We are a specialist maker of model-aircraft parts and sell through hobby and camera dealers.
Aerial photographers who build their own machines want a foldable 680 mm hexacopter frame; they add motors, propellers, electronics and battery.

1. 2,000 frames a year, sold as a kit that the owner builds with hex keys and a small spanner. For the dealers' carton, no loose piece may exceed 370 mm in length or 230 mm in width.
2. Six equally spaced motors, opposite ones 680 mm apart. The 13-inch propellers must not touch. Motors fix with M3 screws on circles of 16 to 25 mm. Their leads must run protected, and folding must not pinch them.
3. It folds by hand, with no tools and nothing taken off. The folded bare frame must fit a case of 820 x 320 x 140 mm inside.
4. Bare frame: 600 g at most.
5. Take-off mass up to 3.2 kg. The gimbal and camera, 0.7 kg, clamp to two parallel 10 mm round rails, 60 mm between centres, with at least 150 mm free below the rails.
6. A battery of up to 0.8 kg and 150 x 60 mm, held by 20 mm webbing. The owner must be able to balance it against the camera.
7. A flat place of 60 x 35 mm for the autopilot, 0.15 kg, clear of the power wiring.
8. Each arm takes 20 N upward at its motor.
9. The undercarriage survives a 2 g landing with a sideways force of half the vertical one, and the whole weight on one corner.
10. It stands loaded on a 15 degree slope.
11. Outdoor use on damp grass, 0 to 40 °C.
12. The pilot must see at a glance which end is the nose.
13. We machine metal and mould small plastic and rubber parts. We cannot make or cut carbon fibre.

## Design

## What the loads ask

- **Thrust:** 20 N at a motor 340 mm from the centre. A hinge 46 mm out sees 20 x 294 = 5.9 N m.
- **Landing:** 3.2 kg at 2 g is 63 N, so each leg takes 32 N up and 16 N sideways.
- **One corner down:** 32 N on a single foot.

Neighbouring motors on this circle are 340 mm apart. Propellers of 330 mm pass with 10 mm between them.

## Which limbs fold, and which way

| Choice | Taken | Alternative | Why it loses |
|---|---|---|---|
| Folding arms | Four swing 60° sideways, parallel to two fixed arms | Fold downward | An arm reaches 319 mm from its pivot; the case is 140 mm high |
| Fixed arms | Two 328 mm tubes | One 730 mm tube | Exceeds the carton and crosses the central wiring opening |
| Centre | Two sheets, 22 mm apart | One sheet | Thrust would bend a thin sheet across its thickness |
| Legs | Fold outward and up | Fold inward | They would swing into battery and camera |
| Leg catch | Sprung cross button | Snap clip alone | It lets go at about 1.6 N m; a landing gives 4.5 N m |

Folded, the frame measures 732 x 283 x 124 mm. The fixed arms' motor plates set the length, the skids and rails the width, and the deck screws and leg clips the height.

## A hinge that shares the lift

A moulded sleeve holds each folding tube. Its two ears turn on a 4.95 mm bush, and the bush has a spigot in each plate. If the plates take all the thrust moment, each gets 5,880 / 23 = 256 N edgewise, or 74 MPa on a 3.45 x 1 mm spigot.

A snap clip 41 mm from the pivot stops and holds the tube. Its 14 mm throat makes each jaw open 1 mm for the 16 mm tube. It should let go at about 40 N, which is 40 x 41 / 294 = 5.6 N sideways at the motor. A second clip holds the arm when stowed.

The jaws have to be springy, so they also yield to lift. I estimate 70 N on the clip at proof load, and about 11 mm of rise at the motor. This stays open: the lock that the arms still need must hold them against lift too.

The tubes are 16 x 0.5 mm. At the sleeve's mouth, 20 x 263 / 91.5 = 57 MPa. The fixed tubes see 53 MPa at their outer clamps. 7075-T6 yields near 500 MPa. Those clamps stand 41 and 94 mm from the centre, so the outer one takes 20 x 299 / 53 = 113 N. A bar above the plate backs it.

## Legs that cannot fold on landing

Legs use the same sleeve, bush and clip, between two upright cheeks. The skid lies 190 mm from the pivot, and the leg leans 15° outward. The landing turns the leg toward its clip's mouth with 32 x 49 + 16 x 184 = 4.5 N m.

A button across the leg, 16 mm from the pivot, takes this: 4,510 / 16 = 282 N. On its 5 mm nose and the cheek's 0.7 mm land that is 81 MPa. The nose is parallel where it bears, so the load cannot push it back. A thumb presses it 1.8 mm, to the bottom of a dish, and its cone then rides out. The same button locks the leg when folded.

With the weight on one skid end, 32 x 91 / 27.8 = 105 MPa in the 10 x 0.4 mm skid at its clamp.

## Camera, battery and autopilot

The rails hang in rubber grommets. The battery plate hangs below them on four slit clamps and slides when these are eased. It can move back to 47 mm behind the centre, where its edge meets the grommets. There 0.8 kg balances 0.7 kg at 54 mm ahead. The gimbal slides too.

The autopilot sits on a deck on 35 mm posts, above the wiring.

## Materials without carbon

| Pieces | Material | Process and what it asks |
|---|---|---|
| Centre and motor plates, 1.2 mm; cheeks and gussets, 1.5 mm | 7075-T6 | Drilled, routed, anodised; rounded inside corners |
| Deck, battery plate, 1.5 mm | Phenolic laminate | Routed; light loads only |
| Arms, legs, skids, rails | 7075-T6 tube | Sawn; holes in a jig |
| Sleeves, clips | PA6-GF30 | Moulded with slides; draft. 12,000 and 20,000 a year repay the tools |
| Bushes, lock buttons | 7075-T6 | Turned |
| Deck posts | 6061-T6 | Turned, tapped at both ends |
| Clamps, load bars, hangers | 6061-T6 | Milled; mostly one outline through one thickness |
| Leg sockets | 6061-T6 | Turned, then milled |
| Lock springs | Stainless 304 | Coiled |
| End caps | EPDM | Compression moulded |
| Grommets, M2.5 screws, nuts, inserts | Bought | Screw heads need only 1.5 and 2 mm keys |

## Leads, building and repair

On a folding arm, the motor leads enter the open tube end and pass the 2.5 mm cross screw in a 15 mm bore. They leave through the sleeve's fork, around the bush's 4 mm waist, for the 68 mm central opening. So close to the pivot they turn with the arm, and their length hardly changes. A fixed tube ends beside that opening.

We heat-set the inserts. The owner then builds on the lower plate:

1. Clamp bases, stowage clips and bushes on the lower plate.
2. Legs between their cheeks.
3. Folding arms lowered on to their bushes.
4. Rails from below; fixed arms and clamp caps.
5. Upper plate, load bars, motor mounts and deck.

A motor mount slides off its tube after two pinch screws are eased. A folding arm comes off only once the upper plate is lifted, because the bush sits in both plates. There are 136 screws, which makes a long build.

## Against the brief

| Need | Verdict |
|---|---|
| Kit and carton | Met: longest piece 328 mm of 370, widest 194 x 202 mm against 230; two hex keys and a 5 mm spanner |
| 680 mm, propellers, motor screws | 680 mm and screws met: slots span 16 to 25 mm. Propellers **missed**: they pass with 10 mm between them when every arm is home, but an arm left in its clip's throat can swing into the next propeller |
| Protected leads | Protection not yet shown: they run inside the tubes, then between the plates, but can chafe on the sawn tube ends and the cross screw's thread. They need a braided sleeve, which the kit lacks. Pinching to be tested with leads fitted |
| Folding by hand, case | Met: six limbs, nothing loose, 732 x 283 x 124 mm in 820 x 320 x 140 mm |
| 600 g | **Missed:** about 690 g, estimated. The aluminium sheet is the largest share. Before release the buyer must accept this weight, with the arm locks on top. Sheet pieces bought ready-cut in carbon fibre would not cure the miss, even if strong enough: they take about 90 g off the present 200 g, which only just reaches 600 g without the locks. |
| Rails, 150 mm free | Met: 10 mm tubes 60 mm apart, 177 mm under the grommets, 175 mm under the battery plate's screws, without the pack |
| Battery and balance | Pack met: 70 mm between the screw heads for its 60 mm, and 23 mm slots for the webbing. Balance to be tested: with the pack centred on its plate, a full-weight camera must sit within 54 mm of the centre, only 26 mm ahead of a 150 mm pack's end. The model has it at 65 mm; the pack must then be strapped 0.7 x 65 / 0.8 - 47 = 10 mm behind its plate's centre |
| Autopilot place | Met: 71 x 39 mm between screw heads for 60 x 35 mm, with the wiring below the deck |
| 20 N per arm | To be tested. On the fixed arms, tube and clamps calculate well, but the plates' bending is not worked out, and must be before release. On the folding arms the clip is the doubt, so add the lock, then proof-load a first sample |
| Landing, one corner | To be tested: button and skid calculate well; the moulded sleeve and the cheeks need proof |
| 15° slope | Tipping met: even with the centre of mass at the upper plate, atan(136 / 226) = 31°. Grip on wet grass to be tested |
| Damp, 0 to 40 °C | To be tested: most of the aluminium is anodised, some is bare, and the screws are stainless, but nylon takes up water and the snap force will shift. Measure it dry and soaked, at 0 and 40 °C, and anodise the bare aluminium pieces, the 7075 pivot bushes included |
| Nose visible | Met: two red front mounts, four blue |

One weakness remains in use. The arms have no second lock, and an arm let go a few degrees short can stay in the clip's throat. The owner must push until it clicks. In flight such an arm could swing into the next propeller, so before release each folding arm must get a positive lock, and a clip that cannot hold it short of that lock. The lock must leave the leads' way free, and it adds weight. The model still has the present snap clip and no such lock.

design.py (build123d, millimetres) builds the pieces and their assembly, and ends with product, the parts list, where each made piece names the folder of its shop programs. Its other words: bodies: what moves as one, the first standing still; joins: how the copies of a body hold; joints: a tree, each at 0 in the pose drawn; after: joints that move first; holds_by: the pair that keeps a setting, or hand, or load; lifted: off the floor for this move; stops: copies that meet at the end of a range; followers: pushed along until they touch; springs: their two ends; order: each copy with the way it comes from, and how far; show: about six seconds of the product at work; part_of: the larger machine; limbs: a latch, tab or flap that bends as part of its piece; carries: the load of its use; yearly: how many are made in a year; spec: the ratings, loads, sizes and flows of such a product; drives: what moves each axis; tools: tool points with their payload. Part 1 of 2:

FILE: design.py
"""Foldable 680 mm hexacopter frame: two fixed arms, four folding arms, two folding T-legs. The nose points to -y."""
import math
from functools import cache

from build123d import *


# Fasteners: M2.5 throughout
THREAD, PITCH, CLEAR, TAP_DRILL = 2.5, 0.45, 2.7, 2.05
TAPPED_DEPTH, DRILLED_DEPTH = 5.5, 6.5  # blind threads
# The standard heat-set insert is drawn at the size of its hole, d + 1; its knurl stands 0.2 a side beyond that, and is melted into the wall
INSERT_PILOT, INSERT_LENGTH, INSERT_HOLE = THREAD + 1, 4, 5
NUT_FLATS, NUT_HEIGHT = 5, 2.75
EDGE = 0.3  # edge break and lead-in of machined pieces
INSIDE_R = 1.6  # inside corners of milled aluminium
DRAFT = 1

# Tubes
TUBE_D, TUBE_WALL = 16, 0.5  # arms and legs
ROD_D, ROD_WALL, ROD_LENGTH = 10, 0.4, 280  # skids and rails
TUBE_SEAT, ROD_SEAT = 16.1, 10.05  # bores of the slit clamps, which slide on before they are pinched
MOTOR_R, TIP_R = 340, 365
FIXED_LENGTH = 328
LEG_TUBE_LENGTH = 159

# Centre plates: the outline and the windows within one quarter
FULL_SHEET = 1.5
SHEET = 1.2
GAP = 22  # between the plates, and between the leg cheeks
FACE, CHEEK_FACE = GAP / 2 + SHEET, GAP / 2 + FULL_SHEET
CORNER_R = 1.2
RIM_X = 97
PLATE_RIM = [(RIM_X, 15), (95, 33), (90, 39), (78, 59), (77, 66), (48, 84), (46, 101), (22, 101), (17, 95)]
CENTRE_WINDOW = [(34, 11), (27, 20), (26, 26), (16, 31), (11, 31), (8, 34)]
END_WINDOW = [(12, 50), (24, 68), (20, 75), (12, 75), (9, 72)]
SIDE_WINDOW = [(47, 19), (56, 19), (59, 17), (71, 17), (76, 26), (66, 41), (65, 46), (59, 55), (52, 56), (40, 37), (43, 31)]
ARM_SLOTS = [(55, 19, 10), (79.5, 19, 10)]  # x, length, width
SPARE_HOLES, SPARE_D = [(11, 88), (67, 63), (74, 53), (81, 43)], 3
DRIVER_HOLE_D = 4
TAB_SLOT, TAB_SLOT_OUT = (8, 2.2), 0.5  # in the lower plate, for the cheeks' inner tabs, and set outward to clear their round roots

# Deck
POST_X, POST_Y = 38, 22
POST_D, POST_WAIST_D, POST_END, POST_TAPER, POST_LENGTH = 5, 4, 8, 2, 35
DECK_RIM = [(66, 6), (73, 14), (73, 23), (67, 28), (58, 28), (52, 24), (46, 24), (41, 28), (25, 28), (22, 25), (13, 25), (10, 28)]
DECK_SLOTS = [(0, 30, 6), (12, 32, 7), (26, 30, 11), (46, 28, 6), (57, 34, 6)]  # x, length, width
DECK_HOLES = [(68, 16), (65, 23)]

# Battery plate: it hangs under the rails on four clamps, and slides along them to balance a gimbal at the nose.
# A pack up to 165 x 68 lies under it on two straps, below the grommets and behind the gimbal
BATTERY_Y, GIMBAL_Y = 45, -65
BATTERY_RIM = [(27, 30), (41, 35), (41, 44), (18, 44), (14, 39)]
BATTERY_SLOTS = [(0, 42, 10), (16, 28, 11), (31, 28, 8)]  # y, length, width
STRAP_X, STRAP_Y, STRAP_SLOT = 20, 20, (23, 3)  # for 20 mm webbing
TRAY_CLAMP_Y, TRAY_RING_D, TRAY_DROP, TRAY_SCREW, TRAY_FOOT, TRAY_EAR = 40, 13, 10.5, 7.5, 5, 4

# Root clamps of the fixed arms
CLAMP_T = 4.5
ROOT_STATIONS = (41, 94)
ROOT_WIDTH, ROOT_SCREW, ROOT_SPLIT = 28.5, 12, 0.6
LUG_LENGTH, LUG_HEIGHT, LUG_GAP, LUG_SCREW = 7, 5, 12, 4
BAR_T, BAR_END_D, BAR_WAIST = 3, 5.5, 3.5

# Folding hinge: arms and legs share sleeve, bush and clip
# The sleeve's two ears are reamed in line and run on the bush with 0.05 of play, and the bush is spigoted into both plates or cheeks.
PIVOT_R, ARM_FOLD = 46, 60
PIVOT_BORE, BUSH_D, BUSH_WAIST_D = 5, 4.95, 4
SPIGOT_HOLE, SPIGOT_D, SPIGOT_LENGTH = 3.5, 3.45, 1
SLEEVE_HEIGHT, SLEEVE_WIDTH, SLEEVE_LENGTH = GAP - 0.2, 22, 31
SLEEVE_NOSE_R, SLEEVE_ROOT, SLEEVE_FORK, SLEEVE_SLIT = 6, 17, 13, 2
EAR_ROOT, EAR_FILLET, LEAD_HOLE_D = 8, 1, 10
SLEEVE_MOUTH = 16.2  # the socket narrows from this to TUBE_SEAT, and the cross screw pinches its slit part on the tube
SLEEVE_SECTION = [(12, 3), (5, 9.75)]
PAD_OUTLINE = [(-7, 6.5), (9, 6.5), (19, 5), (24, 2.5)]
TUBE_START, CROSS_X, CROSS_SPAN = 9, 24, 21.6
HEAD_SEAT_D, BOSS_D, BOSS_TOP = 5.5, 8.5, 12.4  # the boss traps the cross screw's lock nut
FOLDING_LENGTH = TIP_R - PIVOT_R - TUBE_START

# Snap clip: each of its two tapered jaws opens 1 mm at about 1 % strain, and its tip then has 0.6 left to the plate. It lets go at about 40 N
CLIP_WIDTH, CLIP_BACK, CLIP_THROAT, CLIP_REACH = 12, 26.5, 14, 6.5
CLIP_SCREWS = (16.5, 23)
JAW_ROOT, JAW_T, JAW_PRELOAD, JAW_BEND = 13, 3.3, 0.14, 4.5
JAW_DROP = 1.9  # room to the plate at the tip
RELIEF_R, BARB_R, BARB_ANGLE, STOP_ANGLE, SEAT_ANGLE = 2.4, 0.5, 30, 15, 14
CLIP_WINDOW, CLIP_WALL = (9.6, 10), 1.6  # cores the body out
FLIGHT_CLIP, STOW_CLIP, LEG_CLIP = 41, 62, 39  # from the pivot, outside the sweep of the sleeve's corners

# Leg lock: a sprung button across the leg tube drops into the cheek when the leg is down, and again when it is folded; a thumb frees it.
# Its nose is parallel where it bears, so that no landing load can push it back. Pressed to the bottom of the seat's dish, it rides out on its shallow cone.
# Nose, body and tail get a film of PTFE grease at assembly
LOCK_R, LOCK_TRAVEL, LOCK_SEAT_D, LOCK_CLEAR = 16, 2.9, 5.2, 6.8
BUTTON_D, BUTTON_BODY, BUTTON_STEM_D, BUTTON_TAIL_D, BUTTON_PLAY = 6.5, 5, 4, 3, 0.1
BUTTON_NOSE_D, BUTTON_NOSE, BUTTON_CONE, BUTTON_RAMP = 5, FULL_SHEET, 1, 30
LOCK_DISH_D, LOCK_DISH_ANGLE = 8, 120  # lets the thumb into each seat
SPRING_D, SPRING_WIRE, SPRING_COILS, SPRING_FREE = 5.5, 0.5, 7, 19  # it presses with 4 N

# Motor mount
MOUNT_X, MOUNT_Y = 22.5, 11.5
MOUNT_TOP, MOUNT_EAR, MOUNT_WIDTH, MOUNT_RING_R, MOUNT_DIP = 11, 5, 27.5, 10, 9.3
SLIT_Y, SLIT = 1, 1
MOTOR_PLATE = (52, 30)
MOTOR_SEAT_D, MOTOR_NOTCH, SHAFT_HOLE_D = 39, (15, 13), 10
MOTOR_SPACINGS, MOTOR_SLOT = (16, 25), 3.2  # M3 motor screws 16, 19 and 25 apart

# Payload rails: 10 mm tubes 60 apart, the usual gimbal rail
RAIL_X, RAIL_DROP, HANGER_Y = 30, 13, 96.5
HANGER_D, HANGER_BORE, HANGER_SCREW = 20.5, 15.5, 8
GROMMET_D, GROMMET_NECK, GROMMET_GROOVE, GROMMET_T = 22.2, 15.9, 4.8, 9.5  # stock grommet: bore 3/8, neck 5/8, groove 3/16 inch
RAIL_CAP_D, CAP_LENGTH, CAP_FLOOR, CAP_BORE = 12, 9, 1.5, 9.5

# Legs
LEG_LEAN, LEG_FOLD = 15, 75
SKID_X, SKID_CAP_D = 136, 14
CHEEK_RIM = [(-42.5, 18), (-36.5, 18), (-36.5, 10.8), (3.5, 10.8), (4.5, 8), (10.6, 8), (10.6, 17), (12.5, 19), (16.5, 19), (19.5, 14), (21, 3), (21, -3),
             (17.5, -9), (14.5, -17), (11.5, -22), (13.5, -34), (10, -40), (4, -41.5), (1, -44), (-13, -47), (-17.5, -43.5), (-17, -37), (-7.5, -23), (-8.5, -18),
             (-12, -14), (-14, -1), (-20, 3), (-38, 5.5), (-42.5, 8.5)]
CHEEK_WINDOW = [(-4, -6), (5, -6), (6.5, -9), (3, -12), (3, -19), (6, -22), (6, -26), (3, -29), (-1, -26), (-2, -18), (-6.5, -11)]
SOCKET_D, SOCKET_TIP_D, SOCKET_FLATS, SOCKET_BORE = 20, 14, 18.5, 16.1
SOCKET_TIP, SOCKET_FORK, SOCKET_FLOOR, SOCKET_BOLT, SOCKET_TOP = 11.5, 20, 22, 29, 34.5  # above the skid's axis
FORK_WIDTH, FORK_SLOT, FORK_SCREW_Y, FORK_SCREW_Z = 10, FULL_SHEET + 0.1, 4.5, 15.5
SKID_CLAMP_Y, SKID_CLAMP_D, SKID_CLAMP_T, SKID_SCREW, SKID_EAR = 46, 13.4, 6, 8.7, 13.5
SKID_SLIT, SKID_RELIEF, SKID_PAD = FULL_SHEET + 0.4, 2.5, 11.5  # the ring closes on the skid before the ears bear on the gusset, above SKID_PAD
GUSSET_FOOT, GUSSET_PEAK = 5.5, 26
GUSSET_SLOTS, GUSSET_SLOT_W = [(26, 10.5, 26), (20, 16.5, 14)], 2.5  # x, y, length

# Places that follow from the sizes
LEG_LENGTH = TUBE_START + LEG_TUBE_LENGTH + SOCKET_FLOOR
SKID_Z = SKID_CAP_D / 2
LEG_PIVOT_X = SKID_X - LEG_LENGTH * math.sin(math.radians(LEG_LEAN))
LEG_PIVOT_Z = SKID_Z + LEG_LENGTH * math.cos(math.radians(LEG_LEAN))
BELLY_Z = LEG_PIVOT_Z + SLEEVE_WIDTH / 2  # the folded leg's sleeve lies against the lower plate
ARM_Z = BELLY_Z + FACE
TOP_Z = ARM_Z + FACE
DECK_Z = TOP_Z + POST_LENGTH
RAIL_Z = BELLY_Z - RAIL_DROP
BATTERY_Z = RAIL_Z - TRAY_DROP - FULL_SHEET
LUG_XS, LUG_Z = [x + CLAMP_T / 2 + LUG_SCREW for x in ROOT_STATIONS], ARM_Z - GAP / 2 + LUG_HEIGHT / 2
SPRING_SEAT, BUTTON_STOP = (-math.sqrt((TUBE_D / 2 - TUBE_WALL) ** 2 - (d / 2) ** 2) for d in (SPRING_D, BUTTON_STEM_D))  # on the leg tube's far wall
SPRING_FITTED = GAP / 2 - BUTTON_BODY - SPRING_SEAT

LOW = (Align.CENTER, Align.CENTER, Align.MIN)
FLIP = Rot(180, 0, 0)
ALONG_X = Rot(90, 0, 0) * Rot(0, 90, 0)  # a piece's z goes along x, its y upward
SIDES = [Rot(0, 0, 0), Rot(0, 0, 180)]


def four(points):
    """Each point in all four quarters."""
    return list(dict.fromkeys((i * x, j * y) for x, y in points for i in (1, -1) for j in (1, -1)))


def about_x(half):
    return half + [(x, -y) for x, y in half[::-1]]


def about_y(half):
    return half + [(-x, y) for x, y in half[::-1]]


def whole(quarter):
    return about_x(about_y(quarter))


def rounded(points, radius=CORNER_R):
    """A polygon with round corners."""
    if sum(a[0] * b[1] - a[1] * b[0] for a, b in zip(points, points[1:] + points[:1])) < 0:
        points = points[::-1]
    with BuildSketch() as shape:
        Polygon(*points, align=None)
        fillet(shape.vertices(), radius)
    return shape.sketch


@cache
def waisted_slot(length, width):
    """The frame's slot: flat ends with bevelled corners, and a little narrower in the middle."""
    a, b = length / 2, width / 2
    return rounded(whole([(a, b - 1.8), (a - 1.8, b), (a / 2, b), (a / 2 - 1.5, b - 0.8)]))


def hinge(pivot, along, fold):
    """A hinge's frame: x along the tube, y the way it folds, z the pivot's axis."""
    return Plane(pivot, x_dir=along, z_dir=Vector(along).cross(fold)).location


def arm_hinge(angle):
    along = Vector(1, 0, 0).rotate(Axis.Z, angle)
    return hinge(along * PIVOT_R + Vector(0, 0, ARM_Z), along, along.rotate(Axis.Z, -90 if angle % 180 < 90 else 90))


def clip_at(frame, distance):
    """A clip across the tube, open toward the frame's y."""
    return frame * Pos(distance, 0, 0) * ALONG_X


FOLDING_ARMS = {"rear right": 60, "rear left": 120, "front left": 240, "front right": 300}
ARM_HINGES = [arm_hinge(angle) for angle in FOLDING_ARMS.values()]
LEG_WAY = Vector(0, 0, -1).rotate(Axis.Y, -LEG_LEAN)
LEG_HINGES = [side * hinge((LEG_PIVOT_X, 0, LEG_PIVOT_Z), LEG_WAY, LEG_WAY.rotate(Axis.Y, -90)) for side in SIDES]
HINGES = ARM_HINGES + LEG_HINGES
LOCKS = [h * Pos(LOCK_R, 0, 0) for h in LEG_HINGES]
CLIPS = ([clip_at(h, FLIGHT_CLIP) for h in ARM_HINGES] + [clip_at(h, LEG_CLIP) for h in LEG_HINGES]
         + [clip_at(h * Rot(0, 0, ARM_FOLD) * FLIP, STOW_CLIP) for h in ARM_HINGES])
OUTER_FACES = [FACE] * 4 + [CHEEK_FACE] * 2 + [FACE] * 4  # of the sheets on each hinge and clip
MOUNTS = [Rot(0, 0, angle) * Pos(MOTOR_R, 0, ARM_Z) for angle in (0, 60, 120, 180, 240, 300)]
FEET = [side * Pos(SKID_X, 0, SKID_Z) * Rot(0, -LEG_LEAN, 0) for side in SIDES]
ROOTS = [side * Pos(x, 0, ARM_Z) for x in ROOT_STATIONS for side in SIDES]
POSTS = four([(POST_X, POST_Y)])
HANGERS = [Pos(x, y, RAIL_Z) * Rot(90, 0, 0) for x, y in four([(RAIL_X, HANGER_Y)])]
HANGER_HOLES = four([(RAIL_X + k * HANGER_SCREW, HANGER_Y) for k in (1, -1)])
TRAY_CLAMPS = [Pos(0, BATTERY_Y + y, RAIL_Z) * side * Pos(RAIL_X, 0, 0) * Rot(90, 0, 0) for side in SIDES for y in (TRAY_CLAMP_Y, -TRAY_CLAMP_Y)]
TRAY_HOLES = four([(RAIL_X + TRAY_SCREW, TRAY_CLAMP_Y)])


def clip_screws(clip):
    return [(clip * Pos(-x, 0, 0)).position for x in CLIP_SCREWS]


STACK_HOLES = [(p.X, p.Y) for c in CLIPS[:4] + CLIPS[6:] for p in clip_screws(c)] + four([(x, ROOT_SCREW) for x in ROOT_STATIONS]) + POSTS
LUG_HOLES = [(x - LEG_PIVOT_X, LUG_Z - LEG_PIVOT_Z) for x in LUG_XS]
CHEEK_HOLES = LUG_HOLES + [(p.X - LEG_PIVOT_X, p.Z - LEG_PIVOT_Z) for p in clip_screws(CLIPS[4])]
LOCK_SEATS = [(p.X, p.Y) for p in (Vector(0, -LOCK_R).rotate(Axis.Z, LEG_LEAN + fold) for fold in (0, LEG_FOLD))]


@cache
def centre_plate():
    with BuildPart() as plate:
        with BuildSketch():
            add(rounded(whole(PLATE_RIM), 2))
            add(rounded(whole(CENTRE_WINDOW)), mode=Mode.SUBTRACT)
            with PolarLocations(0, 2):
                add(rounded(about_y(END_WINDOW)), mode=Mode.SUBTRACT)
                add(rounded(SIDE_WINDOW), mode=Mode.SUBTRACT)
                add(rounded([(x, -y) for x, y in SIDE_WINDOW]), mode=Mode.SUBTRACT)
            for x, length, width in ARM_SLOTS:
                with Locations(*four([(x, 0)])):
                    add(waisted_slot(length, width), mode=Mode.SUBTRACT)
        extrude(amount=SHEET)
        with Locations(*STACK_HOLES):
            Hole(CLEAR / 2)
        with Locations(*[(h.position.X, h.position.Y) for h in ARM_HINGES]):
            Hole(SPIGOT_HOLE / 2)
        with Locations(*four(SPARE_HOLES)):
            Hole(SPARE_D / 2)
    return plate.part


def make_upper_plate():
    with BuildPart() as plate:
        add(centre_plate())
        with Locations(*HANGER_HOLES):  # the driver reaches the hanger screws through these
            Hole(DRIVER_HOLE_D / 2)
    return plate.part


def make_lower_plate():
    with BuildPart() as plate:
        add(centre_plate())
        with BuildSketch():
            with Locations(*four([(LUG_XS[0] + TAB_SLOT_OUT, (GAP + FULL_SHEET) / 2)])):
                SlotOverall(*TAB_SLOT)
        extrude(amount=SHEET, mode=Mode.SUBTRACT)
        with Locations(*HANGER_HOLES):
            Hole(CLEAR / 2)
    return plate.part


def make_deck():
    with BuildPart() as deck:
        with BuildSketch():
            add(rounded(whole(DECK_RIM), 2))
            for x, length, width in DECK_SLOTS:
                with Locations(*four([(x, 0)])):
                    add(waisted_slot(length, width), rotation=90, mode=Mode.SUBTRACT)
        extrude(amount=FULL_SHEET)
        with Locations(*POSTS, *four(DECK_HOLES)):
            Hole(CLEAR / 2)
    return deck.part


def make_battery_plate():
    with BuildPart() as plate:
        with BuildSketch():
            add(rounded(whole(BATTERY_RIM), 2))
            for y, length, width in BATTERY_SLOTS:
                with Locations(*four([(0, y)])):
                    add(waisted_slot(length, width), mode=Mode.SUBTRACT)
            with Locations(*four([(STRAP_X, STRAP_Y)])):
                SlotOverall(*STRAP_SLOT, rotation=90, mode=Mode.SUBTRACT)
        extrude(amount=FULL_SHEET)
        with Locations(*TRAY_HOLES):
            Hole(CLEAR / 2)
    return plate.part


def make_motor_plate():
    near, far = MOTOR_SPACINGS
    with BuildPart() as plate:
        with BuildSketch() as outline:
            Rectangle(*MOTOR_PLATE)
            Circle(MOTOR_SEAT_D / 2)
            with GridLocations(MOTOR_PLATE[0], 0, 2, 1):
                Rectangle(*MOTOR_NOTCH, mode=Mode.SUBTRACT)
            fillet(outline.vertices(), 2.5)
            with PolarLocations((near + far) / 4, 4, start_angle=45):
                SlotCenterToCenter((far - near) / 2, MOTOR_SLOT, mode=Mode.SUBTRACT)
        extrude(amount=SHEET)
        Hole(SHAFT_HOLE_D / 2)
        with Locations(*four([(MOUNT_X, MOUNT_Y)])):
            Hole(CLEAR / 2)
    return plate.part


def make_leg_cheek():
    """The leg's pivot is the origin. It hangs on the lugs of both root clamps. The lock's seats are a bay of the window (down) and a hole (folded).
    Both are dished on the side from which the button is pressed."""
    with BuildPart() as cheek:
        with BuildSketch():
            add(rounded(CHEEK_RIM))
            add(rounded(CHEEK_WINDOW), mode=Mode.SUBTRACT)
        extrude(amount=FULL_SHEET)
        with Locations(*[(x, y, FULL_SHEET) for x, y in LOCK_SEATS]):
            CounterSinkHole(LOCK_SEAT_D / 2, LOCK_DISH_D / 2, counter_sink_angle=LOCK_DISH_ANGLE)
        Hole(SPIGOT_HOLE / 2)
        with Locations(*CHEEK_HOLES):
            Hole(CLEAR / 2)
    return cheek.part


def make_skid_gusset():
    """The skid's axis is the x axis."""
    end, notch = SKID_CLAMP_Y + SKID_CLAMP_T / 2 + 1, SOCKET_D / 2 + CORNER_R
    with BuildPart() as gusset:
        with BuildSketch():
            add(rounded(about_y([(end, GUSSET_FOOT), (end, SKID_EAR), (notch, GUSSET_PEAK), (notch, SOCKET_FORK - EDGE)])))
            for x, y, length in GUSSET_SLOTS:
                with Locations((x, y), (-x, y)):
                    SlotOverall(length, GUSSET_SLOT_W, mode=Mode.SUBTRACT)
        extrude(amount=FULL_SHEET)
        with Locations((SKID_CLAMP_Y, SKID_SCREW), (-SKID_CLAMP_Y, SKID_SCREW), (FORK_SCREW_Y, FORK_SCREW_Z), (-FORK_SCREW_Y, FORK_SCREW_Z)):
            Hole(CLEAR / 2)
    return gusset.part


def tube(d, wall, length, cross_holes=()):
    with BuildPart() as stock:
        with BuildSketch():
            Circle(d / 2)
            Circle(d / 2 - wall, mode=Mode.SUBTRACT)
        extrude(amount=length)
        for z in cross_holes:
            with Locations(Plane.YZ * Pos(0, z)):
                Hole(CLEAR / 2)
    return stock.part


SLEEVE_PIN, LOCK_PIN, SOCKET_PIN = CROSS_X - TUBE_START, LOCK_R - TUBE_START, LEG_TUBE_LENGTH - (SOCKET_BOLT - SOCKET_FLOOR)


def make_fixed_arm_tube():
    return tube(TUBE_D, TUBE_WALL, FIXED_LENGTH)


def make_folding_arm_tube():
    return tube(TUBE_D, TUBE_WALL, FOLDING_LENGTH, [SLEEVE_PIN])


def make_leg_tube():
    """Its near wall guides the lock button's body, and its far wall the tail."""
    with BuildPart() as leg:
        add(tube(TUBE_D, TUBE_WALL, LEG_TUBE_LENGTH, [SLEEVE_PIN, SOCKET_PIN]))
        with Locations(Plane((0, TUBE_D / 2, LOCK_PIN), z_dir=(0, 1, 0))):
            Hole((BUTTON_TAIL_D + BUTTON_PLAY) / 2)
            Hole((BUTTON_D + BUTTON_PLAY) / 2, TUBE_D / 2)
    return leg.part


def make_skid():
    return tube(ROD_D, ROD_WALL, ROD_LENGTH)


def make_rail():
    return make_skid()


# Milled clamps: the tube's axis is z, and y is up
def slab(outline, thickness):
    """An outline cut from plate, with both edges broken."""
    with BuildPart() as cut:
        extrude(outline, amount=thickness / 2, both=True, dir=(0, 0, 1))
        chamfer([e for f in cut.faces().filter_by(Plane.XY) for e in f.edges()], EDGE)
    return cut.part


def from_top(x, y):
    """The mouth of an upright hole."""
    return Plane((x, y, 0), z_dir=(0, 1, 0))


def motor_clamp_outline():
    with BuildSketch() as outline:
        Circle(MOUNT_RING_R)
        with Locations((0, (MOUNT_TOP - MOUNT_EAR) / 2)):
            Rectangle(MOUNT_WIDTH, MOUNT_TOP + MOUNT_EAR)
        Polygon(*about_y([(6.5, MOUNT_DIP), (TUBE_D / 2 + 0.5, MOUNT_TOP + 1)]), align=None, mode=Mode.SUBTRACT)
        Circle(MOUNT_RING_R)
        inside = [v for v in outline.vertices() if abs(v.X) < TUBE_D / 2 and v.Y < MOUNT_TOP and abs(v.Y) > 1]
        fillet(inside, INSIDE_R)
        fillet([v for v in outline.vertices() if abs(v.X) > MOUNT_WIDTH / 2 - 0.1 or v.Y > MOUNT_TOP - 0.1], 0.5)
        Circle(TUBE_SEAT / 2, mode=Mode.SUBTRACT)
    return outline.sketch


def make_motor_clamp():
    with BuildPart() as clamp:
        add(slab(motor_clamp_outline(), CLAMP_T))
        with Locations(from_top(-MOUNT_Y, MOUNT_TOP)):
            Hole(THREAD / 2, TAPPED_DEPTH)
            Hole(TAP_DRILL / 2, DRILLED_DEPTH)
        with Locations(from_top(MOUNT_Y, MOUNT_TOP)):
            Hole(THREAD / 2)
            Hole(CLEAR / 2, MOUNT_TOP - SLIT_Y)
        with Locations((MOUNT_WIDTH / 2, SLIT_Y)):
            Box(MOUNT_WIDTH, SLIT, 2 * CLAMP_T, mode=Mode.SUBTRACT)
    return clamp.part


def root_half_outline():
    with BuildSketch() as outline:
        with Locations((0, -(GAP + ROOT_SPLIT) / 4)):
            Rectangle(ROOT_WIDTH, (GAP - ROOT_SPLIT) / 2)
        Circle(TUBE_D / 2, mode=Mode.SUBTRACT)
        fillet(outline.vertices(), 0.5)
    return outline.sketch


def make_root_clamp_cap():
    with BuildPart() as cap:
        add(slab(root_half_outline(), CLAMP_T))
        with Locations(from_top(ROOT_SCREW, 0), from_top(-ROOT_SCREW, 0)):
            Hole(CLEAR / 2)
    return cap.part


def lug_outline():
    with BuildSketch() as outline:
        with Locations(*[(k * (GAP + LUG_GAP) / 4, (LUG_HEIGHT - GAP) / 2) for k in (1, -1)]):
            RectangleRounded((GAP - LUG_GAP) / 2, LUG_HEIGHT, 0.5)
    return outline.sketch


def make_lug_clamp_base():
    """A root clamp's base, with two lugs for the leg cheeks."""
    with BuildPart() as base:
        extrude(root_half_outline(), amount=CLAMP_T / 2, both=True, dir=(0, 0, 1))
        chamfer(base.faces().sort_by(Axis.Z)[0].edges(), EDGE)
        extrude(lug_outline(), amount=CLAMP_T / 2 + LUG_LENGTH, dir=(0, 0, 1))
        chamfer(base.edges().group_by(Axis.Z)[-1], EDGE)
        with Locations(from_top(ROOT_SCREW, 0), from_top(-ROOT_SCREW, 0), Plane.YZ * Pos(LUG_Z - ARM_Z, CLAMP_T / 2 + LUG_SCREW)):
            Hole(THREAD / 2)
    return base.part


def load_bar_outline():
    with BuildSketch() as outline:
        Rectangle(2 * ROOT_SCREW, BAR_WAIST)
        with GridLocations(2 * ROOT_SCREW, 0, 2, 1):
            Circle(BAR_END_D / 2)
        fillet([v for v in outline.vertices() if abs(abs(v.Y) - BAR_WAIST / 2) < 0.01], 2 * INSIDE_R)
    return outline.sketch


def make_load_bar():
    with BuildPart() as bar:
        add(slab(load_bar_outline(), BAR_T))
        with GridLocations(2 * ROOT_SCREW, 0, 2, 1):
            Hole(CLEAR / 2)
    return bar.part


def hanger_outline():
    with BuildSketch() as outline:
        Circle(HANGER_D / 2)
        with Locations((0, RAIL_DROP / 2)):
            Rectangle(HANGER_D, RAIL_DROP)
        fillet(outline.vertices().group_by(Axis.Y)[-1], 0.5)
        Circle(HANGER_BORE / 2, mode=Mode.SUBTRACT)
    return outline.sketch


def make_rail_hanger():
    with BuildPart() as hanger:
        add(slab(hanger_outline(), GROMMET_GROOVE))
        with Locations(from_top(HANGER_SCREW, RAIL_DROP), from_top(-HANGER_SCREW, RAIL_DROP)):
            Hole(THREAD / 2, TAPPED_DEPTH)
            Hole(TAP_DRILL / 2, DRILLED_DEPTH)
    return hanger.part


def skid_clamp_outline():
    with BuildSketch() as outline:
        Circle(SKID_CLAMP_D / 2)
        with Locations((0, SKID_EAR / 2)):
            Rectangle(FORK_WIDTH, SKID_EAR)
        fillet([v for v in outline.vertices() if 1 < v.Y < SKID_SCREW], INSIDE_R)
        fillet(outline.vertices().group_by(Axis.Y)[-1], 0.8)
        Circle(ROD_SEAT / 2, mode=Mode.SUBTRACT)
    return outline.sketch


def make_skid_clamp():
    """The gusset lies in the slit. The ears bear on it with their tips only, and the screw lies midway between tips and ring:
    half of its pull grips the gusset, and half draws the ring round the skid."""
    with BuildPart() as clamp:
        add(slab(skid_clamp_outline(), SKID_CLAMP_T))
        with BuildSketch():
            with Locations((0, SKID_PAD / 2)):
                SlotOverall(SKID_PAD, SKID_RELIEF, rotation=90)
            with Locations((0, SKID_EAR)):
                Rectangle(SKID_SLIT, SKID_EAR)
        extrude(amount=SKID_CLAMP_T, both=True, mode=Mode.SUBTRACT)
        with Locations(Plane.YZ.offset(FORK_WIDTH / 2) * Pos(SKID_SCREW, 0)):
            Hole(THREAD / 2)
            Hole(CLEAR / 2, FORK_WIDTH / 2)
    return clamp.part


def battery_clamp_outline():
    with BuildSketch() as outline:
        Circle(TRAY_RING_D / 2)
        with Locations((TRAY_SCREW, (TRAY_EAR - TRAY_DROP) / 2)):
            Rectangle(TRAY_FOOT, TRAY_EAR + TRAY_DROP)
        fillet([v for v in outline.vertices() if 0 < v.X < TRAY_SCREW and v.Y > 1 - TRAY_DROP and abs(v.Y) > 1], INSIDE_R)
        fillet([v for v in outline.vertices() if v.X > TRAY_SCREW or v.Y < 1 - TRAY_DROP], 0.5)
        Circle(ROD_SEAT / 2, mode=Mode.SUBTRACT)
    return outline.sketch


def make_battery_clamp():
    """One screw, from below, holds the battery plate to the foot and pinches the rail."""
    with BuildPart() as clamp:
        add(slab(battery_clamp_outline(), CLAMP_T))
        with Locations(Plane((TRAY_SCREW, -TRAY_DROP, 0), z_dir=(0, -1, 0))):
            Hole(THREAD / 2)
            Hole(CLEAR / 2, TRAY_DROP - SLIT_Y)
        with Locations((TRAY_SCREW, -SLIT_Y)):
            Box(2 * TRAY_SCREW, SLIT, 2 * CLAMP_T, mode=Mode.SUBTRACT)
    return clamp.part


# Turned pieces, about z
def turned(profile):
    """A solid from its half section, as (radius, z)."""
    with BuildPart() as blank:
        with BuildSketch(Plane.XZ):
            Polygon(*profile, align=None)
        revolve(axis=Axis.Z)
    return blank.part


def pillar(half, length):
    """A pillar along z from 0, tapped from both ends. half: its outline from one end toward the middle, as (radius, z)."""
    with BuildPart() as part:
        add(turned([(0, 0), *half, *[(r, length - z) for r, z in half[::-1]], (0, length)]))
        with Locations(Pos(0, 0, length), FLIP):
            Hole(THREAD / 2, TAPPED_DEPTH)
            Hole(TAP_DRILL / 2, DRILLED_DEPTH)
    return part.part


POST_OUTLINE = [(POST_D / 2 - EDGE, 0), (POST_D / 2, EDGE), (POST_D / 2, POST_END), (POST_WAIST_D / 2, POST_END + POST_TAPER)]
BUSH_LENGTH, JOURNAL_END = GAP + 2 * SPIGOT_LENGTH, SPIGOT_LENGTH + (GAP - SLEEVE_FORK) / 2 + 0.5
BUSH_OUTLINE = [(SPIGOT_D / 2 - EDGE / 2, 0), (SPIGOT_D / 2, EDGE / 2), (SPIGOT_D / 2, SPIGOT_LENGTH), (BUSH_D / 2 - EDGE / 2, SPIGOT_LENGTH),
                (BUSH_D / 2, SPIGOT_LENGTH + EDGE), (BUSH_D / 2, JOURNAL_END), (BUSH_WAIST_D / 2, JOURNAL_END + POST_TAPER)]


def make_deck_post():
    return pillar(POST_OUTLINE, POST_LENGTH)


def make_pivot_bush():
    """Its shoulders set the gap, and its waist leaves room for the motor leads."""
    return pillar(BUSH_OUTLINE, BUSH_LENGTH)


def button_outline():
    """From the tail to the nose, as (radius, z); the leg's axis crosses at z = 0."""
    tail, stem, body, nose = (d / 2 for d in (BUTTON_TAIL_D, BUTTON_STEM_D, BUTTON_D, BUTTON_NOSE_D))
    end, step, seat, shoulder = -TUBE_D / 2, BUTTON_STOP + LOCK_TRAVEL, GAP / 2 - BUTTON_BODY, GAP / 2
    tip = shoulder + BUTTON_NOSE + BUTTON_CONE
    return [(tail - EDGE / 2, end), (tail, end + EDGE / 2), (tail, step), (stem, step), (stem, seat), (body - EDGE, seat), (body, seat + EDGE),
            (body, shoulder), (nose, shoulder), (nose, tip - BUTTON_CONE), (nose - BUTTON_CONE / math.tan(math.radians(BUTTON_RAMP)), tip)]


def make_lock_button():
    """Its body stops against the cheek, and its stem, when pressed, against the tube's far wall."""
    outline = button_outline()
    return turned([(0, outline[0][1]), *outline, (0, outline[-1][1])])


def make_lock_spring():
    return tube(SPRING_D, SPRING_WIRE, SPRING_FITTED)


def make_leg_socket():
    """The skid's axis is the y axis; the gusset lies in the fork."""
    r, bore = SOCKET_D / 2, SOCKET_BORE / 2
    with BuildPart() as socket:
        add(turned([(0, SOCKET_TIP), (SOCKET_TIP_D / 2, SOCKET_TIP), (r, SOCKET_FORK), (r, SOCKET_TOP - EDGE), (r - EDGE, SOCKET_TOP),
                    (bore + EDGE, SOCKET_TOP), (bore, SOCKET_TOP - EDGE), (bore, SOCKET_FLOOR), (0, SOCKET_FLOOR)]))
        for across, top in ((SOCKET_FLATS, SOCKET_TOP + 1), (FORK_WIDTH, SOCKET_FORK)):
            with GridLocations(across + SOCKET_D, 0, 2, 1):
                Box(SOCKET_D, 2 * SOCKET_D, top, align=LOW, mode=Mode.SUBTRACT)
        Box(FORK_SLOT, 2 * SOCKET_D, SOCKET_FORK, align=LOW, mode=Mode.SUBTRACT)
        with Locations(*[Plane.YZ.offset(FORK_WIDTH / 2) * Pos(k * FORK_SCREW_Y, FORK_SCREW_Z) for k in (1, -1)]):
            Hole(THREAD / 2)
            Hole(CLEAR / 2, FORK_WIDTH / 2)
        with Locations(Plane.YZ * Pos(0, SOCKET_BOLT)):
            Hole(CLEAR / 2)
    return socket.part


# Mouldings
def sleeve_envelope():
    """The eight-sided barrel, with a pad above and below that bears on the plates."""
    with BuildPart() as envelope:
        with BuildSketch(Plane.YZ):
            Polygon(*whole(SLEEVE_SECTION), align=None)
        extrude(amount=2 * SLEEVE_LENGTH, both=True)
        with BuildSketch():
            Polygon(*about_x(PAD_OUTLINE)[::-1], align=None)
        extrude(amount=SLEEVE_HEIGHT / 2, both=True)
    return envelope.part


def pivot_sleeve(bore):
    """The pivot is the z axis; the tube goes in from +x. Leads leave through the fork. The slit ends in the hole that a leg's lock button passes."""
    half, top = SLEEVE_WIDTH / 2, SLEEVE_HEIGHT / 2
    root = Vector(EAR_ROOT, SLEEVE_ROOT / 2)
    touch = Vector(SLEEVE_NOSE_R, 0).rotate(Axis.Z, math.degrees(math.atan2(root.Y, root.X) + math.acos(SLEEVE_NOSE_R / root.length)))
    with BuildPart() as sleeve:
        with BuildSketch():
            with BuildLine():
                Polyline(*about_x([(touch.X, touch.Y), (root.X, root.Y), (root.X, half), (SLEEVE_LENGTH, half)]))
                ThreePointArc((touch.X, -touch.Y), (-SLEEVE_NOSE_R, 0), touch)
            make_face()
        extrude(amount=top, taper=DRAFT, dir=(0, 0, 1))
        mirror(about=Plane.XY)
        add(sleeve_envelope(), mode=Mode.INTERSECT)
        with Locations((CROSS_X, 0, 0)):
            Cylinder(BOSS_D / 2, BOSS_TOP, rotation=(90, 0, 0), align=LOW)
        add(sleeve_fork(), mode=Mode.SUBTRACT)
        add(ALONG_X * sleeve_socket(), mode=Mode.SUBTRACT)
        with BuildSketch():
            with Locations((SLEEVE_LENGTH, 0)):
                Rectangle(2 * (SLEEVE_LENGTH - LOCK_R), SLEEVE_SLIT)
            with Locations((LOCK_R, 0)):
                Circle(LOCK_CLEAR / 2)
        extrude(amount=top, both=True, mode=Mode.SUBTRACT)
        Hole(bore / 2)
        with Locations(from_top(CROSS_X, half)):
            CounterBoreHole(CLEAR / 2, HEAD_SEAT_D / 2, half - CROSS_SPAN / 2)
        add(nut_pocket(), mode=Mode.SUBTRACT)
    return sleeve.part


def make_pivot_sleeve():
    return pivot_sleeve(PIVOT_BORE)


def sleeve_socket(past=1):
    r, lead = SLEEVE_MOUTH / 2, 0.5
    return turned([(0, EAR_ROOT), (LEAD_HOLE_D / 2, EAR_ROOT), (LEAD_HOLE_D / 2, TUBE_START), (TUBE_SEAT / 2, TUBE_START), (r, SLEEVE_LENGTH - lead),
                   (r + lead, SLEEVE_LENGTH), (r + lead, SLEEVE_LENGTH + past), (0, SLEEVE_LENGTH + past)])


def sleeve_fork(depth=SLEEVE_LENGTH):
    """The gap between the ears: drafted, and round at their roots."""
    mouth = (EAR_ROOT - depth, SLEEVE_FORK / 2 + depth * math.tan(math.radians(DRAFT / 2)))
    with BuildPart() as fork:
        with BuildSketch(Plane.XZ):
            add(rounded(about_x([mouth, (EAR_ROOT, SLEEVE_FORK / 2)]), EAR_FILLET))
        extrude(amount=BOSS_TOP, both=True)
    return fork.part


def nut_pocket():
    with BuildPart() as pocket:
        with BuildSketch(Plane.XZ.offset(CROSS_SPAN / 2)):
            with Locations((CROSS_X, 0)):
                RegularPolygon((NUT_FLATS + 0.15) / 2, 6, major_radius=False)
        extrude(amount=NUT_HEIGHT)
    return pocket.part


def make_snap_clip():
    """The tube's axis is z; the clip opens toward +x. Its two barbs press the tube against the stop between the jaws. It fits either way up."""
    r, top, raw = TUBE_D / 2, GAP / 2, GAP / 2 + 0.1
    stop, seat = Vector(-r, 0).rotate(Axis.Z, -STOP_ANGLE), Vector(0, r).rotate(Axis.Z, SEAT_ANGLE)
    rise, heel = CLIP_THROAT / 2 + BARB_R, (-JAW_ROOT - 2, raw)
    barb = Vector(math.sqrt((r + BARB_R) ** 2 - (rise + JAW_PRELOAD) ** 2), rise)
    flank, lead = (barb + Vector(0, -BARB_R).rotate(Axis.Z, k * BARB_ANGLE) for k in (-1, 1))
    with BuildPart() as clip:
        with BuildSketch():
            with BuildLine():
                RadiusArc((-r, 0), stop, r)
                FilletPolyline(stop, (-JAW_ROOT, stop.Y), (-JAW_ROOT, top - JAW_T), seat, radius=RELIEF_R)
                ThreePointArc(seat, (0, r), flank)
                RadiusArc(flank, lead, -BARB_R)
                FilletPolyline(lead, (CLIP_REACH, r + EDGE), (CLIP_REACH, top - JAW_DROP), heel, radius=EDGE)
                FilletPolyline(heel, (-CLIP_BACK, raw), (-CLIP_BACK, 0), radius=1)
                mirror(about=Plane.XZ)
            make_face()
        extrude(amount=CLIP_WIDTH / 2, taper=DRAFT / 2, dir=(0, 0, 1))
        with BuildSketch(Plane(FLIP).offset(-CLIP_WIDTH / 2)):
            with Locations((CLIP_WALL - CLIP_BACK, 0)):
                RectangleRounded(*CLIP_WINDOW, 1, align=(Align.MIN, Align.CENTER))
        extrude(amount=CLIP_WIDTH / 2, taper=DRAFT / 2, mode=Mode.SUBTRACT)
        mirror(about=Plane.XY)
        Box(4 * CLIP_BACK, GAP, 2 * CLIP_WIDTH, mode=Mode.INTERSECT)
        with Locations(*[Plane((-x, k * top, 0), z_dir=(0, k, 0)) for x in CLIP_SCREWS for k in (1, -1)]):
            Hole(INSERT_PILOT / 2, INSERT_HOLE)
    return clip.part


def end_cap(d, mouth_d):
    """A rubber cap; the tube's end lies at z = 0 and the tube runs toward +z."""
    bore, depth = CAP_BORE / 2, CAP_LENGTH - CAP_FLOOR
    with BuildPart() as cap:
        add(turned([(0, -CAP_FLOOR), (d / 2, -CAP_FLOOR), (d / 2, 2), (mouth_d / 2, depth), (bore + EDGE, depth), (bore, depth - EDGE), (bore, 0), (0, 0)]))
        fillet(cap.edges().filter_by(GeomType.CIRCLE).sort_by(Axis.Z)[0], 1)
    return cap.part


def make_skid_cap():
    return end_cap(SKID_CAP_D, RAIL_CAP_D)


def make_rail_cap():
    return end_cap(RAIL_CAP_D, RAIL_CAP_D - 0.2)


# Bought parts
def hex_socket(across, top, depth):
    with BuildPart() as key:
        with BuildSketch(Plane.XY.offset(top)):
            RegularPolygon(across / 2, 6, major_radius=False)
        extrude(amount=-depth)
    return key.part


def shank(length):
    return [(0, -length), (THREAD / 2 - EDGE, -length), (THREAD / 2, EDGE - length), (THREAD / 2, 0)]


def make_cap_screw(length):
    """ISO 4762 M2.5"""
    with BuildPart() as screw:
        add(turned(shank(length) + [(2.25, 0), (2.25, 2.25), (2.05, 2.5), (0, 2.5)]))
        add(hex_socket(2, 2.5, 1.4), mode=Mode.SUBTRACT)
    return screw.part


def make_button_screw(length):
    """ISO 7380 M2.5"""
    with BuildPart() as screw:
        add(turned(shank(length) + [(2.35, 0), (2.35, 0.2), (2.15, 0.55), (1.6, 1.1), (0.95, 1.4), (0, 1.4)]))
        add(hex_socket(1.5, 1.4, 0.85), mode=Mode.SUBTRACT)
    return screw.part


def make_lock_nut():
    """ISO 10511 M2.5"""
    with BuildPart() as nut:
        with BuildSketch():
            RegularPolygon(NUT_FLATS / 2, 6, major_radius=False)
        extrude(amount=2)
        Cylinder(2.3, NUT_HEIGHT, align=LOW)
        Hole(THREAD / 2)
    return nut.part


def make_insert():
    with BuildPart() as insert:
        Cylinder(INSERT_PILOT / 2, INSERT_LENGTH, align=(Align.CENTER, Align.CENTER, Align.MAX))
        Hole(THREAD / 2)
    return insert.part


def make_grommet():
    half = [(CAP_BORE / 2, GROMMET_T / 2), (GROMMET_D / 2, GROMMET_T / 2), (GROMMET_D / 2, GROMMET_GROOVE / 2), (GROMMET_NECK / 2, GROMMET_GROOVE / 2)]
    with BuildPart() as grommet:
        add(turned(about_x(half)))
        rims = grommet.edges().filter_by(GeomType.CIRCLE).group_by(Axis.Z)
        fillet(rims[0] + rims[-1], 0.8)
    return grommet.part


def both_ends(place, half):
    """Two places on the z axis that look away from each other."""
    return [place * Pos(0, 0, half), place * FLIP * Pos(0, 0, half)]


def clip_faces(clip, half):
    """Over the clip's four inserts: two on its +y side, then two on its -y side."""
    return [clip * Rot(turn, 0, 0) * Pos(-x, 0, half) for turn in (-90, 90) for x in CLIP_SCREWS]

if __name__ == "__main__":
    short, pinch, long = (make_cap_screw(length) for length in (6, 16, 20))
    button, medium, tray_screw, bolt, cross = (make_button_screw(length) for length in (5, 10, 16, 22, 25))
    nut, insert, grommet = make_lock_nut(), make_insert(), make_grommet()
    sleeve, clip, bush, motor_clamp, motor_plate = make_pivot_sleeve(), make_snap_clip(), make_pivot_bush(), make_motor_clamp(), make_motor_plate()
    fixed_tube, folding_tube, leg_tube, rod = make_fixed_arm_tube(), make_folding_arm_tube(), make_leg_tube(), make_skid()
    cap, lug_base, load_bar = make_root_clamp_cap(), make_lug_clamp_base(), make_load_bar()
    post, battery_clamp, hanger, rail_cap = make_deck_post(), make_battery_clamp(), make_rail_hanger(), make_rail_cap()
    cheek, lock_button, lock_spring = make_leg_cheek(), make_lock_button(), make_lock_spring()
    socket, gusset, skid_clamp, skid_cap = make_leg_socket(), make_skid_gusset(), make_skid_clamp(), make_skid_cap()
    rails = [Pos(x, 0, RAIL_Z) * Rot(90, 0, 0) for x in (RAIL_X, -RAIL_X)]
    skids = [foot * Rot(90, 0, 0) for foot in FEET]
    cheeks = [side * Pos(LEG_PIVOT_X, 0, LEG_PIVOT_Z) * Rot(90, 0, 0) for side in SIDES]
    mount_face = MOUNT_TOP + SHEET
    assembly = Compound(children=[
        Pos(0, 0, BELLY_Z) * make_lower_plate(),  # Lower plate-1
        Pos(0, 0, TOP_Z - SHEET) * make_upper_plate(),  # Upper plate-1
        Pos(0, 0, DECK_Z) * make_deck(),  # Deck-1
        *[Pos(x, y, TOP_Z) * post for x, y in POSTS],  # Deck post
        *[Pos(x, y, DECK_Z + FULL_SHEET) * button for x, y in POSTS],  # Deck screw
        *[Pos(x, y, TOP_Z - SHEET) * FLIP * button for x, y in POSTS],  # Post screw
        Pos(0, BATTERY_Y, BATTERY_Z) * make_battery_plate(),  # Battery plate-1
        *[place * battery_clamp for place in TRAY_CLAMPS],  # Battery clamp
        *[Pos(x, BATTERY_Y + y, BATTERY_Z) * FLIP * tray_screw for x, y in TRAY_HOLES],  # Battery screw
        *[side * Pos(TIP_R - FIXED_LENGTH, 0, ARM_Z) * ALONG_X * fixed_tube for side in SIDES],  # Fixed arm tube
        *[root * ALONG_X * lug_base for root in ROOTS],  # Lug clamp base
        *[root * FLIP * ALONG_X * cap for root in ROOTS],  # Root clamp cap
        *[root * Pos(0, 0, FACE + BAR_T / 2) * Rot(0, 0, 90) * load_bar for root in ROOTS],  # Load bar
        *[root * Pos(0, k * ROOT_SCREW, FACE + BAR_T) * long for root in ROOTS for k in (1, -1)],  # Root clamp screw
        *[root * FLIP * Pos(0, k * ROOT_SCREW, FACE) * button for root in ROOTS for k in (1, -1)],  # Base screw
        *[h * Pos(0, 0, -BUSH_LENGTH / 2) * bush for h in HINGES],  # Pivot bush
        *[place * button for h, face in zip(HINGES, OUTER_FACES) for place in both_ends(h, face)],  # Pivot screw
        *[h * sleeve for h in HINGES],  # Pivot sleeve
        *[h * Pos(CROSS_X, -CROSS_SPAN / 2, 0) * Rot(90, 0, 0) * nut for h in HINGES],  # Sleeve nut
        *[h * Pos(CROSS_X, CROSS_SPAN / 2, 0) * Rot(-90, 0, 0) * cross for h in HINGES],  # Sleeve screw
        *[h * Pos(TUBE_START, 0, 0) * ALONG_X * folding_tube for h in ARM_HINGES],  # Folding arm tube
        *[place * clip for place in CLIPS],  # Snap clip
        *[place * insert for c in CLIPS for place in clip_faces(c, GAP / 2)],  # Clip insert
        *[place * button for c, face in zip(CLIPS, OUTER_FACES) for place in clip_faces(c, face)],  # Clip screw
        *[m * Pos(k * MOUNT_X, 0, 0) * ALONG_X * motor_clamp for m in MOUNTS[:4] for k in (-1, 1)],  # Blue motor clamp
        *[m * Pos(k * MOUNT_X, 0, 0) * ALONG_X * motor_clamp for m in MOUNTS[4:] for k in (-1, 1)],  # Red motor clamp
        *[m * Pos(0, 0, MOUNT_TOP) * motor_plate for m in MOUNTS],  # Motor plate
        *[m * Pos(k * MOUNT_X, MOUNT_Y, mount_face) * pinch for m in MOUNTS for k in (-1, 1)],  # Mount pinch screw
        *[m * Pos(k * MOUNT_X, -MOUNT_Y, mount_face) * short for m in MOUNTS for k in (-1, 1)],  # Mount screw
        *[place * hanger for place in HANGERS],  # Rail hanger
        *[place * grommet for place in HANGERS],  # Grommet
        *[Pos(x + k * HANGER_SCREW, y, BELLY_Z + SHEET) * button for x, y in four([(RAIL_X, HANGER_Y)]) for k in (1, -1)],  # Hanger screw
        *[rail * Pos(0, 0, -ROD_LENGTH / 2) * rod for rail in rails],  # Rail
        *[place * rail_cap for rail in rails for place in both_ends(rail, -ROD_LENGTH / 2)],  # Rail cap
        *[c * Pos(0, 0, z) * cheek for c in cheeks for z in (GAP / 2, -CHEEK_FACE)],  # Leg cheek
        *[place * button for c in cheeks for x, y in LUG_HOLES for place in both_ends(c * Pos(x, y), CHEEK_FACE)],  # Cheek screw
        *[lock * lock_button for lock in LOCKS],  # Lock button
        *[lock * Pos(0, 0, SPRING_SEAT) * lock_spring for lock in LOCKS],  # Lock spring
        *[h * Pos(TUBE_START, 0, 0) * ALONG_X * leg_tube for h in LEG_HINGES],  # Leg tube
        *[foot * socket for foot in FEET],  # Leg socket
        *[foot * Pos(SOCKET_FLATS / 2, 0, SOCKET_BOLT) * Rot(0, 90, 0) * bolt for foot in FEET],  # Socket bolt
        *[foot * Pos(-SOCKET_FLATS / 2, 0, SOCKET_BOLT) * Rot(0, -90, 0) * nut for foot in FEET],  # Socket nut
        *[foot * Pos(-FULL_SHEET / 2, 0, 0) * ALONG_X * gusset for foot in FEET],  # Skid gusset
        *[foot * Pos(FORK_WIDTH / 2, k * FORK_SCREW_Y, FORK_SCREW_Z) * Rot(0, 90, 0) * medium for foot in FEET for k in (1, -1)],  # Gusset screw
        *[skid * Pos(0, 0, k * SKID_CLAMP_Y) * skid_clamp for skid in skids for k in (1, -1)],  # Skid clamp
        *[foot * Pos(FORK_WIDTH / 2, -k * SKID_CLAMP_Y, SKID_SCREW) * Rot(0, 90, 0) * medium for foot in FEET for k in (1, -1)],  # Skid pinch screw
        *[skid * Pos(0, 0, -ROD_LENGTH / 2) * rod for skid in skids],  # Skid
        *[place * skid_cap for skid in skids for place in both_ends(skid, -ROD_LENGTH / 2)],  # Skid cap
    ])


def copies(name, *numbers):
    return [f"{name}-{n}" for n in numbers]


def nth(name, count, k):
    """The copies that belong to the k-th station, when each station has count of them."""
    return copies(name, *range(k * count + 1, (k + 1) * count + 1))


def every(name, count):
    return nth(name, count, 0)


def way(place, *axis):
    """A direction of a station's own frame, in the product."""
    return [round(v, 6) for v in (place * Pos(*axis)).position - place.position]


def put(names, direction=None, travel=30):
    names = [names] if isinstance(names, str) else names
    return {"put": names, "from": direction, "travel": travel} if direction else {"put": names}


def made(folder, material, finish):
    return {"folder": folder, "material": material, "finish": finish}


UP, DOWN, FORE, AFT = [0, 0, 1], [0, 0, -1], [0, -1, 0], [0, 1, 0]
ALUMINIUM, AIRCRAFT_ALLOY, LAMINATE, NYLON, RUBBER = "aluminium 6061-T6", "aluminium 7075-T6", "phenolic laminate", "PA6-GF30", "rubber EPDM"
SPRING_STEEL = "stainless steel 304"
CARBON, MATT_BLACK, BLACK = "#1d1d1f plastic", "#1d1d1f anodised aluminium", "#111113 anodised aluminium"
BRIGHT, RED, BLUE = "aluminium", "#d63c1e anodised aluminium", "#2a5caa anodised aluminium"
LIMBS = [f"{name} arm" for name in FOLDING_ARMS] + ["right leg", "left leg"]
TUBES = every("Folding arm tube", 4) + every("Leg tube", 2)
MOUNT_TUBES = ["Fixed arm tube-1", *TUBES[:2], "Fixed arm tube-2", *TUBES[2:4]]
MOTOR_CLAMPS = [nth("Blue motor clamp", 2, k) for k in range(4)] + [nth("Red motor clamp", 2, k) for k in range(2)]
CLIP_COPIES = every("Snap clip", 10)
JAWS = [(f"spring jaw {k + 1}{letter}", k, side) for k in range(10) for letter, side in (("a", 1), ("b", -1))]
BUTTONS = ["right lock button", "left lock button"]
BUTTON_SCREWS = {5: ["Deck screw", "Post screw", "Base screw", "Pivot screw", "Clip screw", "Hanger screw", "Cheek screw"],
                 10: ["Gusset screw", "Skid pinch screw"], 16: ["Battery screw"], 22: ["Socket bolt"], 25: ["Sleeve screw"]}
CAP_SCREWS = {6: ["Mount screw"], 16: ["Mount pinch screw"], 20: ["Root clamp screw"]}


def limb_copies(k):
    return [f"Pivot sleeve-{k + 1}", f"Sleeve nut-{k + 1}", f"Sleeve screw-{k + 1}", TUBES[k]]


def foot_copies(k):
    return ([f"{name}-{k + 1}" for name in ("Lock spring", "Leg socket", "Socket bolt", "Socket nut", "Skid gusset", "Skid")]
            + [c for name in ("Gusset screw", "Skid clamp", "Skid pinch screw", "Skid cap") for c in nth(name, 2, k)])


def mount_copies(k):
    return MOTOR_CLAMPS[k] + [f"Motor plate-{k + 1}"] + nth("Mount pinch screw", 2, k) + nth("Mount screw", 2, k)


def clip_group(k):
    inserts = nth("Clip insert", 4, k)
    return {"group": f"clip {k + 1}", "steps": [put(CLIP_COPIES[k]), put(inserts[:2], way(CLIPS[k], 0, 1, 0), 10), put(inserts[2:], way(CLIPS[k], 0, -1, 0), 10)]}


def clip_screws_on(k, direction):
    """The two screws of a clip that come from that side."""
    screws = nth("Clip screw", 4, k)
    return screws[:2] if Vector(way(CLIPS[k], 0, 1, 0)).dot(Vector(direction)) > 0 else screws[2:]


def pivot_screw_on(k, direction):
    return nth("Pivot screw", 2, k)[Vector(way(HINGES[k], 0, 0, 1)).dot(Vector(direction)) < 0]


def limb_steps(k):
    sleeve, nut_, screw, tube_ = limb_copies(k)
    h = HINGES[k]
    return [put(sleeve), put(nut_, way(h, 0, -1, 0), 10), put(tube_, way(h, 1, 0, 0)), put(screw, way(h, 0, 1, 0)), put(f"@clip {k + 1}", way(h, 1, 0, 0), FOLDING_LENGTH)]


def leg_steps(k):
    foot, n = FEET[k], k + 1
    out, along, back = way(foot, 1, 0, 0), way(foot, 0, 1, 0), way(foot, 0, -1, 0)
    near_cheek, far_cheek = nth("Leg cheek", 2, k)
    clamps, caps, screws = nth("Skid clamp", 2, k), nth("Skid cap", 2, k), nth("Cheek screw", 4, k)
    return [{"group": f"cheek {n}", "steps": [put(far_cheek), put(f"Pivot bush-{4 + n}", back, 10), put(pivot_screw_on(4 + k, along), along)]},
            {"group": LIMBS[4 + k], "steps": limb_steps(4 + k) + [
                put(f"Leg socket-{n}", way(foot, 0, 0, -1)), put(f"Socket bolt-{n}", out), put(f"Socket nut-{n}", way(foot, -1, 0, 0), 10),
                put(f"Skid gusset-{n}", way(foot, 0, 0, -1)), put(nth("Gusset screw", 2, k), out),
                put(clamps[0], back), put(clamps[1], along), put(f"Skid-{n}", along, ROD_LENGTH), put(nth("Skid pinch screw", 2, k), out),
                put(caps[0], along), put(caps[1], back),
                put(f"@cheek {n}", along), put(clip_screws_on(4 + k, along), along),
                put(f"Lock spring-{n}", back), put(f"Lock button-{n}", back),
                put(near_cheek, back), put(clip_screws_on(4 + k, back) + [pivot_screw_on(4 + k, back)], back)]},
            put(f"@{LIMBS[4 + k]}", DOWN, 60), put(screws[::2], back), put(screws[1::2], along)]


def mount_steps(k):
    first, second = MOTOR_CLAMPS[k]
    return [{"group": f"mount {k + 1}", "steps": [put(f"Motor plate-{k + 1}"), put([first, second], DOWN), put(nth("Mount screw", 2, k) + nth("Mount pinch screw", 2, k), UP)]},
            put(f"@mount {k + 1}", way(MOUNTS[k], 1, 0, 0), 70)]


STOWED, FLYING = range(6, 10), range(4)
order = [
    *[clip_group(k) for k in range(10)],
    *[{"group": f"hanger {n}", "steps": [put(f"Rail hanger-{n}"), put(f"Grommet-{n}", AFT, 15)]} for n in range(1, 5)],
    {"group": "rails", "steps": [put("Battery plate-1"), put(every("Battery clamp", 4), UP), put(every("Battery screw", 4), DOWN), put(every("Rail", 2), FORE, ROD_LENGTH),
                                 *[put(f"@hanger {n}", AFT if n % 2 else FORE, 60) for n in range(1, 5)],
                                 put(copies("Rail cap", 1, 3), AFT), put(copies("Rail cap", 2, 4), FORE)]},
    put("Lower plate-1"),
    put(every("Lug clamp base", 4), UP), put(every("Base screw", 8), DOWN),
    *[put(f"@clip {k + 1}", UP) for k in STOWED], put([s for k in STOWED for s in clip_screws_on(k, DOWN)], DOWN),
    put(every("Pivot bush", 4), UP), put([pivot_screw_on(k, DOWN) for k in FLYING], DOWN),
    *leg_steps(0), *leg_steps(1),
    *[step for k in FLYING for step in ({"group": LIMBS[k], "steps": limb_steps(k)}, put(f"@{LIMBS[k]}", UP))],
    put([s for k in FLYING for s in clip_screws_on(k, DOWN)], DOWN),
    put("@rails", DOWN), put(every("Hanger screw", 8), UP),
    put(every("Fixed arm tube", 2), UP), put(every("Root clamp cap", 4), UP),
    {"group": "top", "steps": [put("Upper plate-1"), put(every("Deck post", 4), UP), put(every("Post screw", 4), DOWN)]}, put("@top", UP),
    put(every("Load bar", 4), UP), put(every("Root clamp screw", 8), UP),
    put([s for k in (*FLYING, *STOWED) for s in clip_screws_on(k, UP)] + [pivot_screw_on(k, UP) for k in FLYING], UP),
    *[step for k in range(6) for step in mount_steps(k)],
    put("Deck-1", UP), put(every("Deck screw", 4), UP),
]

# The kit holds no motors, boards or cables. Their way is free: each tube's open end, its bore, the sleeve's fork and the centre window.
product = {
    "name": "Foldable 680 mm hexacopter drone frame",
    "yearly": 2000,
    "part_of": "hexacopter",  # the buyer adds motors, propellers, electronics and battery
    "pieces": {
        **{name: made(name.lower().replace(" ", "_"), AIRCRAFT_ALLOY, MATT_BLACK) for name in ("Upper plate", "Lower plate", "Motor plate", "Leg cheek", "Skid gusset")},
        "Deck": made("deck", LAMINATE, CARBON),
        "Battery plate": made("battery_plate", LAMINATE, CARBON),
        **{name: made(name.lower().replace(" ", "_"), AIRCRAFT_ALLOY, BLACK) for name in ("Fixed arm tube", "Folding arm tube", "Leg tube", "Skid", "Lock button")},
        "Rail": made("skid", AIRCRAFT_ALLOY, BLACK),
        "Rail hanger": made("rail_hanger", ALUMINIUM, BLACK),
        **{name: made(name.lower().replace(" ", "_"), ALUMINIUM, BRIGHT) for name in ("Root clamp cap", "Lug clamp base", "Deck post", "Leg socket", "Skid clamp")},
        "Load bar": made("load_bar", ALUMINIUM, RED),
        "Battery clamp": made("battery_clamp", ALUMINIUM, RED),
        "Red motor clamp": made("motor_clamp", ALUMINIUM, RED),
        "Blue motor clamp": made("motor_clamp", ALUMINIUM, BLUE),
        "Pivot bush": made("pivot_bush", AIRCRAFT_ALLOY, BRIGHT),
        "Pivot sleeve": made("pivot_sleeve", NYLON, "black plastic"),
        "Snap clip": made("snap_clip", NYLON, "black plastic"),
        "Lock spring": made("lock_spring", SPRING_STEEL, "stainless steel"),
        "Skid cap": made("skid_cap", RUBBER, "black rubber"),
        "Rail cap": made("rail_cap", RUBBER, "black rubber"),
        # Every screw that has no lock nut goes in with medium thread lock, put on its metal thread only.
        # They are tightened to 0.4 N m; those that pinch a tube or go into an insert, to 0.25 N m.
        **{name: {"bought": f"ISO4762 M2.5x{length}", "finish": "stainless steel"} for length, names in CAP_SCREWS.items() for name in names},
        **{name: {"bought": f"ISO7380 M2.5x{length}", "finish": "stainless steel"} for length, names in BUTTON_SCREWS.items() for name in names},
        "Sleeve nut": {"bought": "ISO10511 M2.5"},
        "Socket nut": {"bought": "ISO10511 M2.5"},
        "Clip insert": {"bought": "INSERT M2.5x4"},
        "Grommet": {"bought": "rubber grommet 3/8 x 5/8 x 7/8 inch, groove 3/16", "material": RUBBER, "finish": "black rubber", "grams": 2.4},
    },
    "bodies": {
        "frame": ["Lower plate-1"],
        **{LIMBS[k]: limb_copies(k) + mount_copies(mount) for k, mount in enumerate((1, 2, 4, 5))},
        **{LIMBS[4 + k]: limb_copies(4 + k) + foot_copies(k) for k in range(2)},
        **{name: [f"Lock button-{k + 1}"] for k, name in enumerate(BUTTONS)},
    },
    "joins": [
        *[[insert_, CLIP_COPIES[k], "press"] for k in range(10) for insert_ in nth("Clip insert", 4, k)],
        *[[f"Grommet-{k + 1}", seat, "press"] for k in range(4) for seat in (f"Rail hanger-{k + 1}", f"Rail-{k // 2 + 1}")],
        *[[f"{name} cap-{k + 1}", f"{name}-{k // 2 + 1}", "press"] for name in ("Rail", "Skid") for k in range(4)],
        *[[f"Skid clamp-{k + 1}", f"Skid-{k // 2 + 1}", "clamp"] for k in range(4)],
        *[[f"Battery clamp-{k + 1}", f"Rail-{k // 2 + 1}", "clamp"] for k in range(4)],
        *[[f"Root clamp cap-{k + 1}", f"Fixed arm tube-{k % 2 + 1}", "clamp"] for k in range(4)],
        *[[c, MOUNT_TUBES[k], "clamp"] for k in range(6) for c in MOTOR_CLAMPS[k]],
    ],
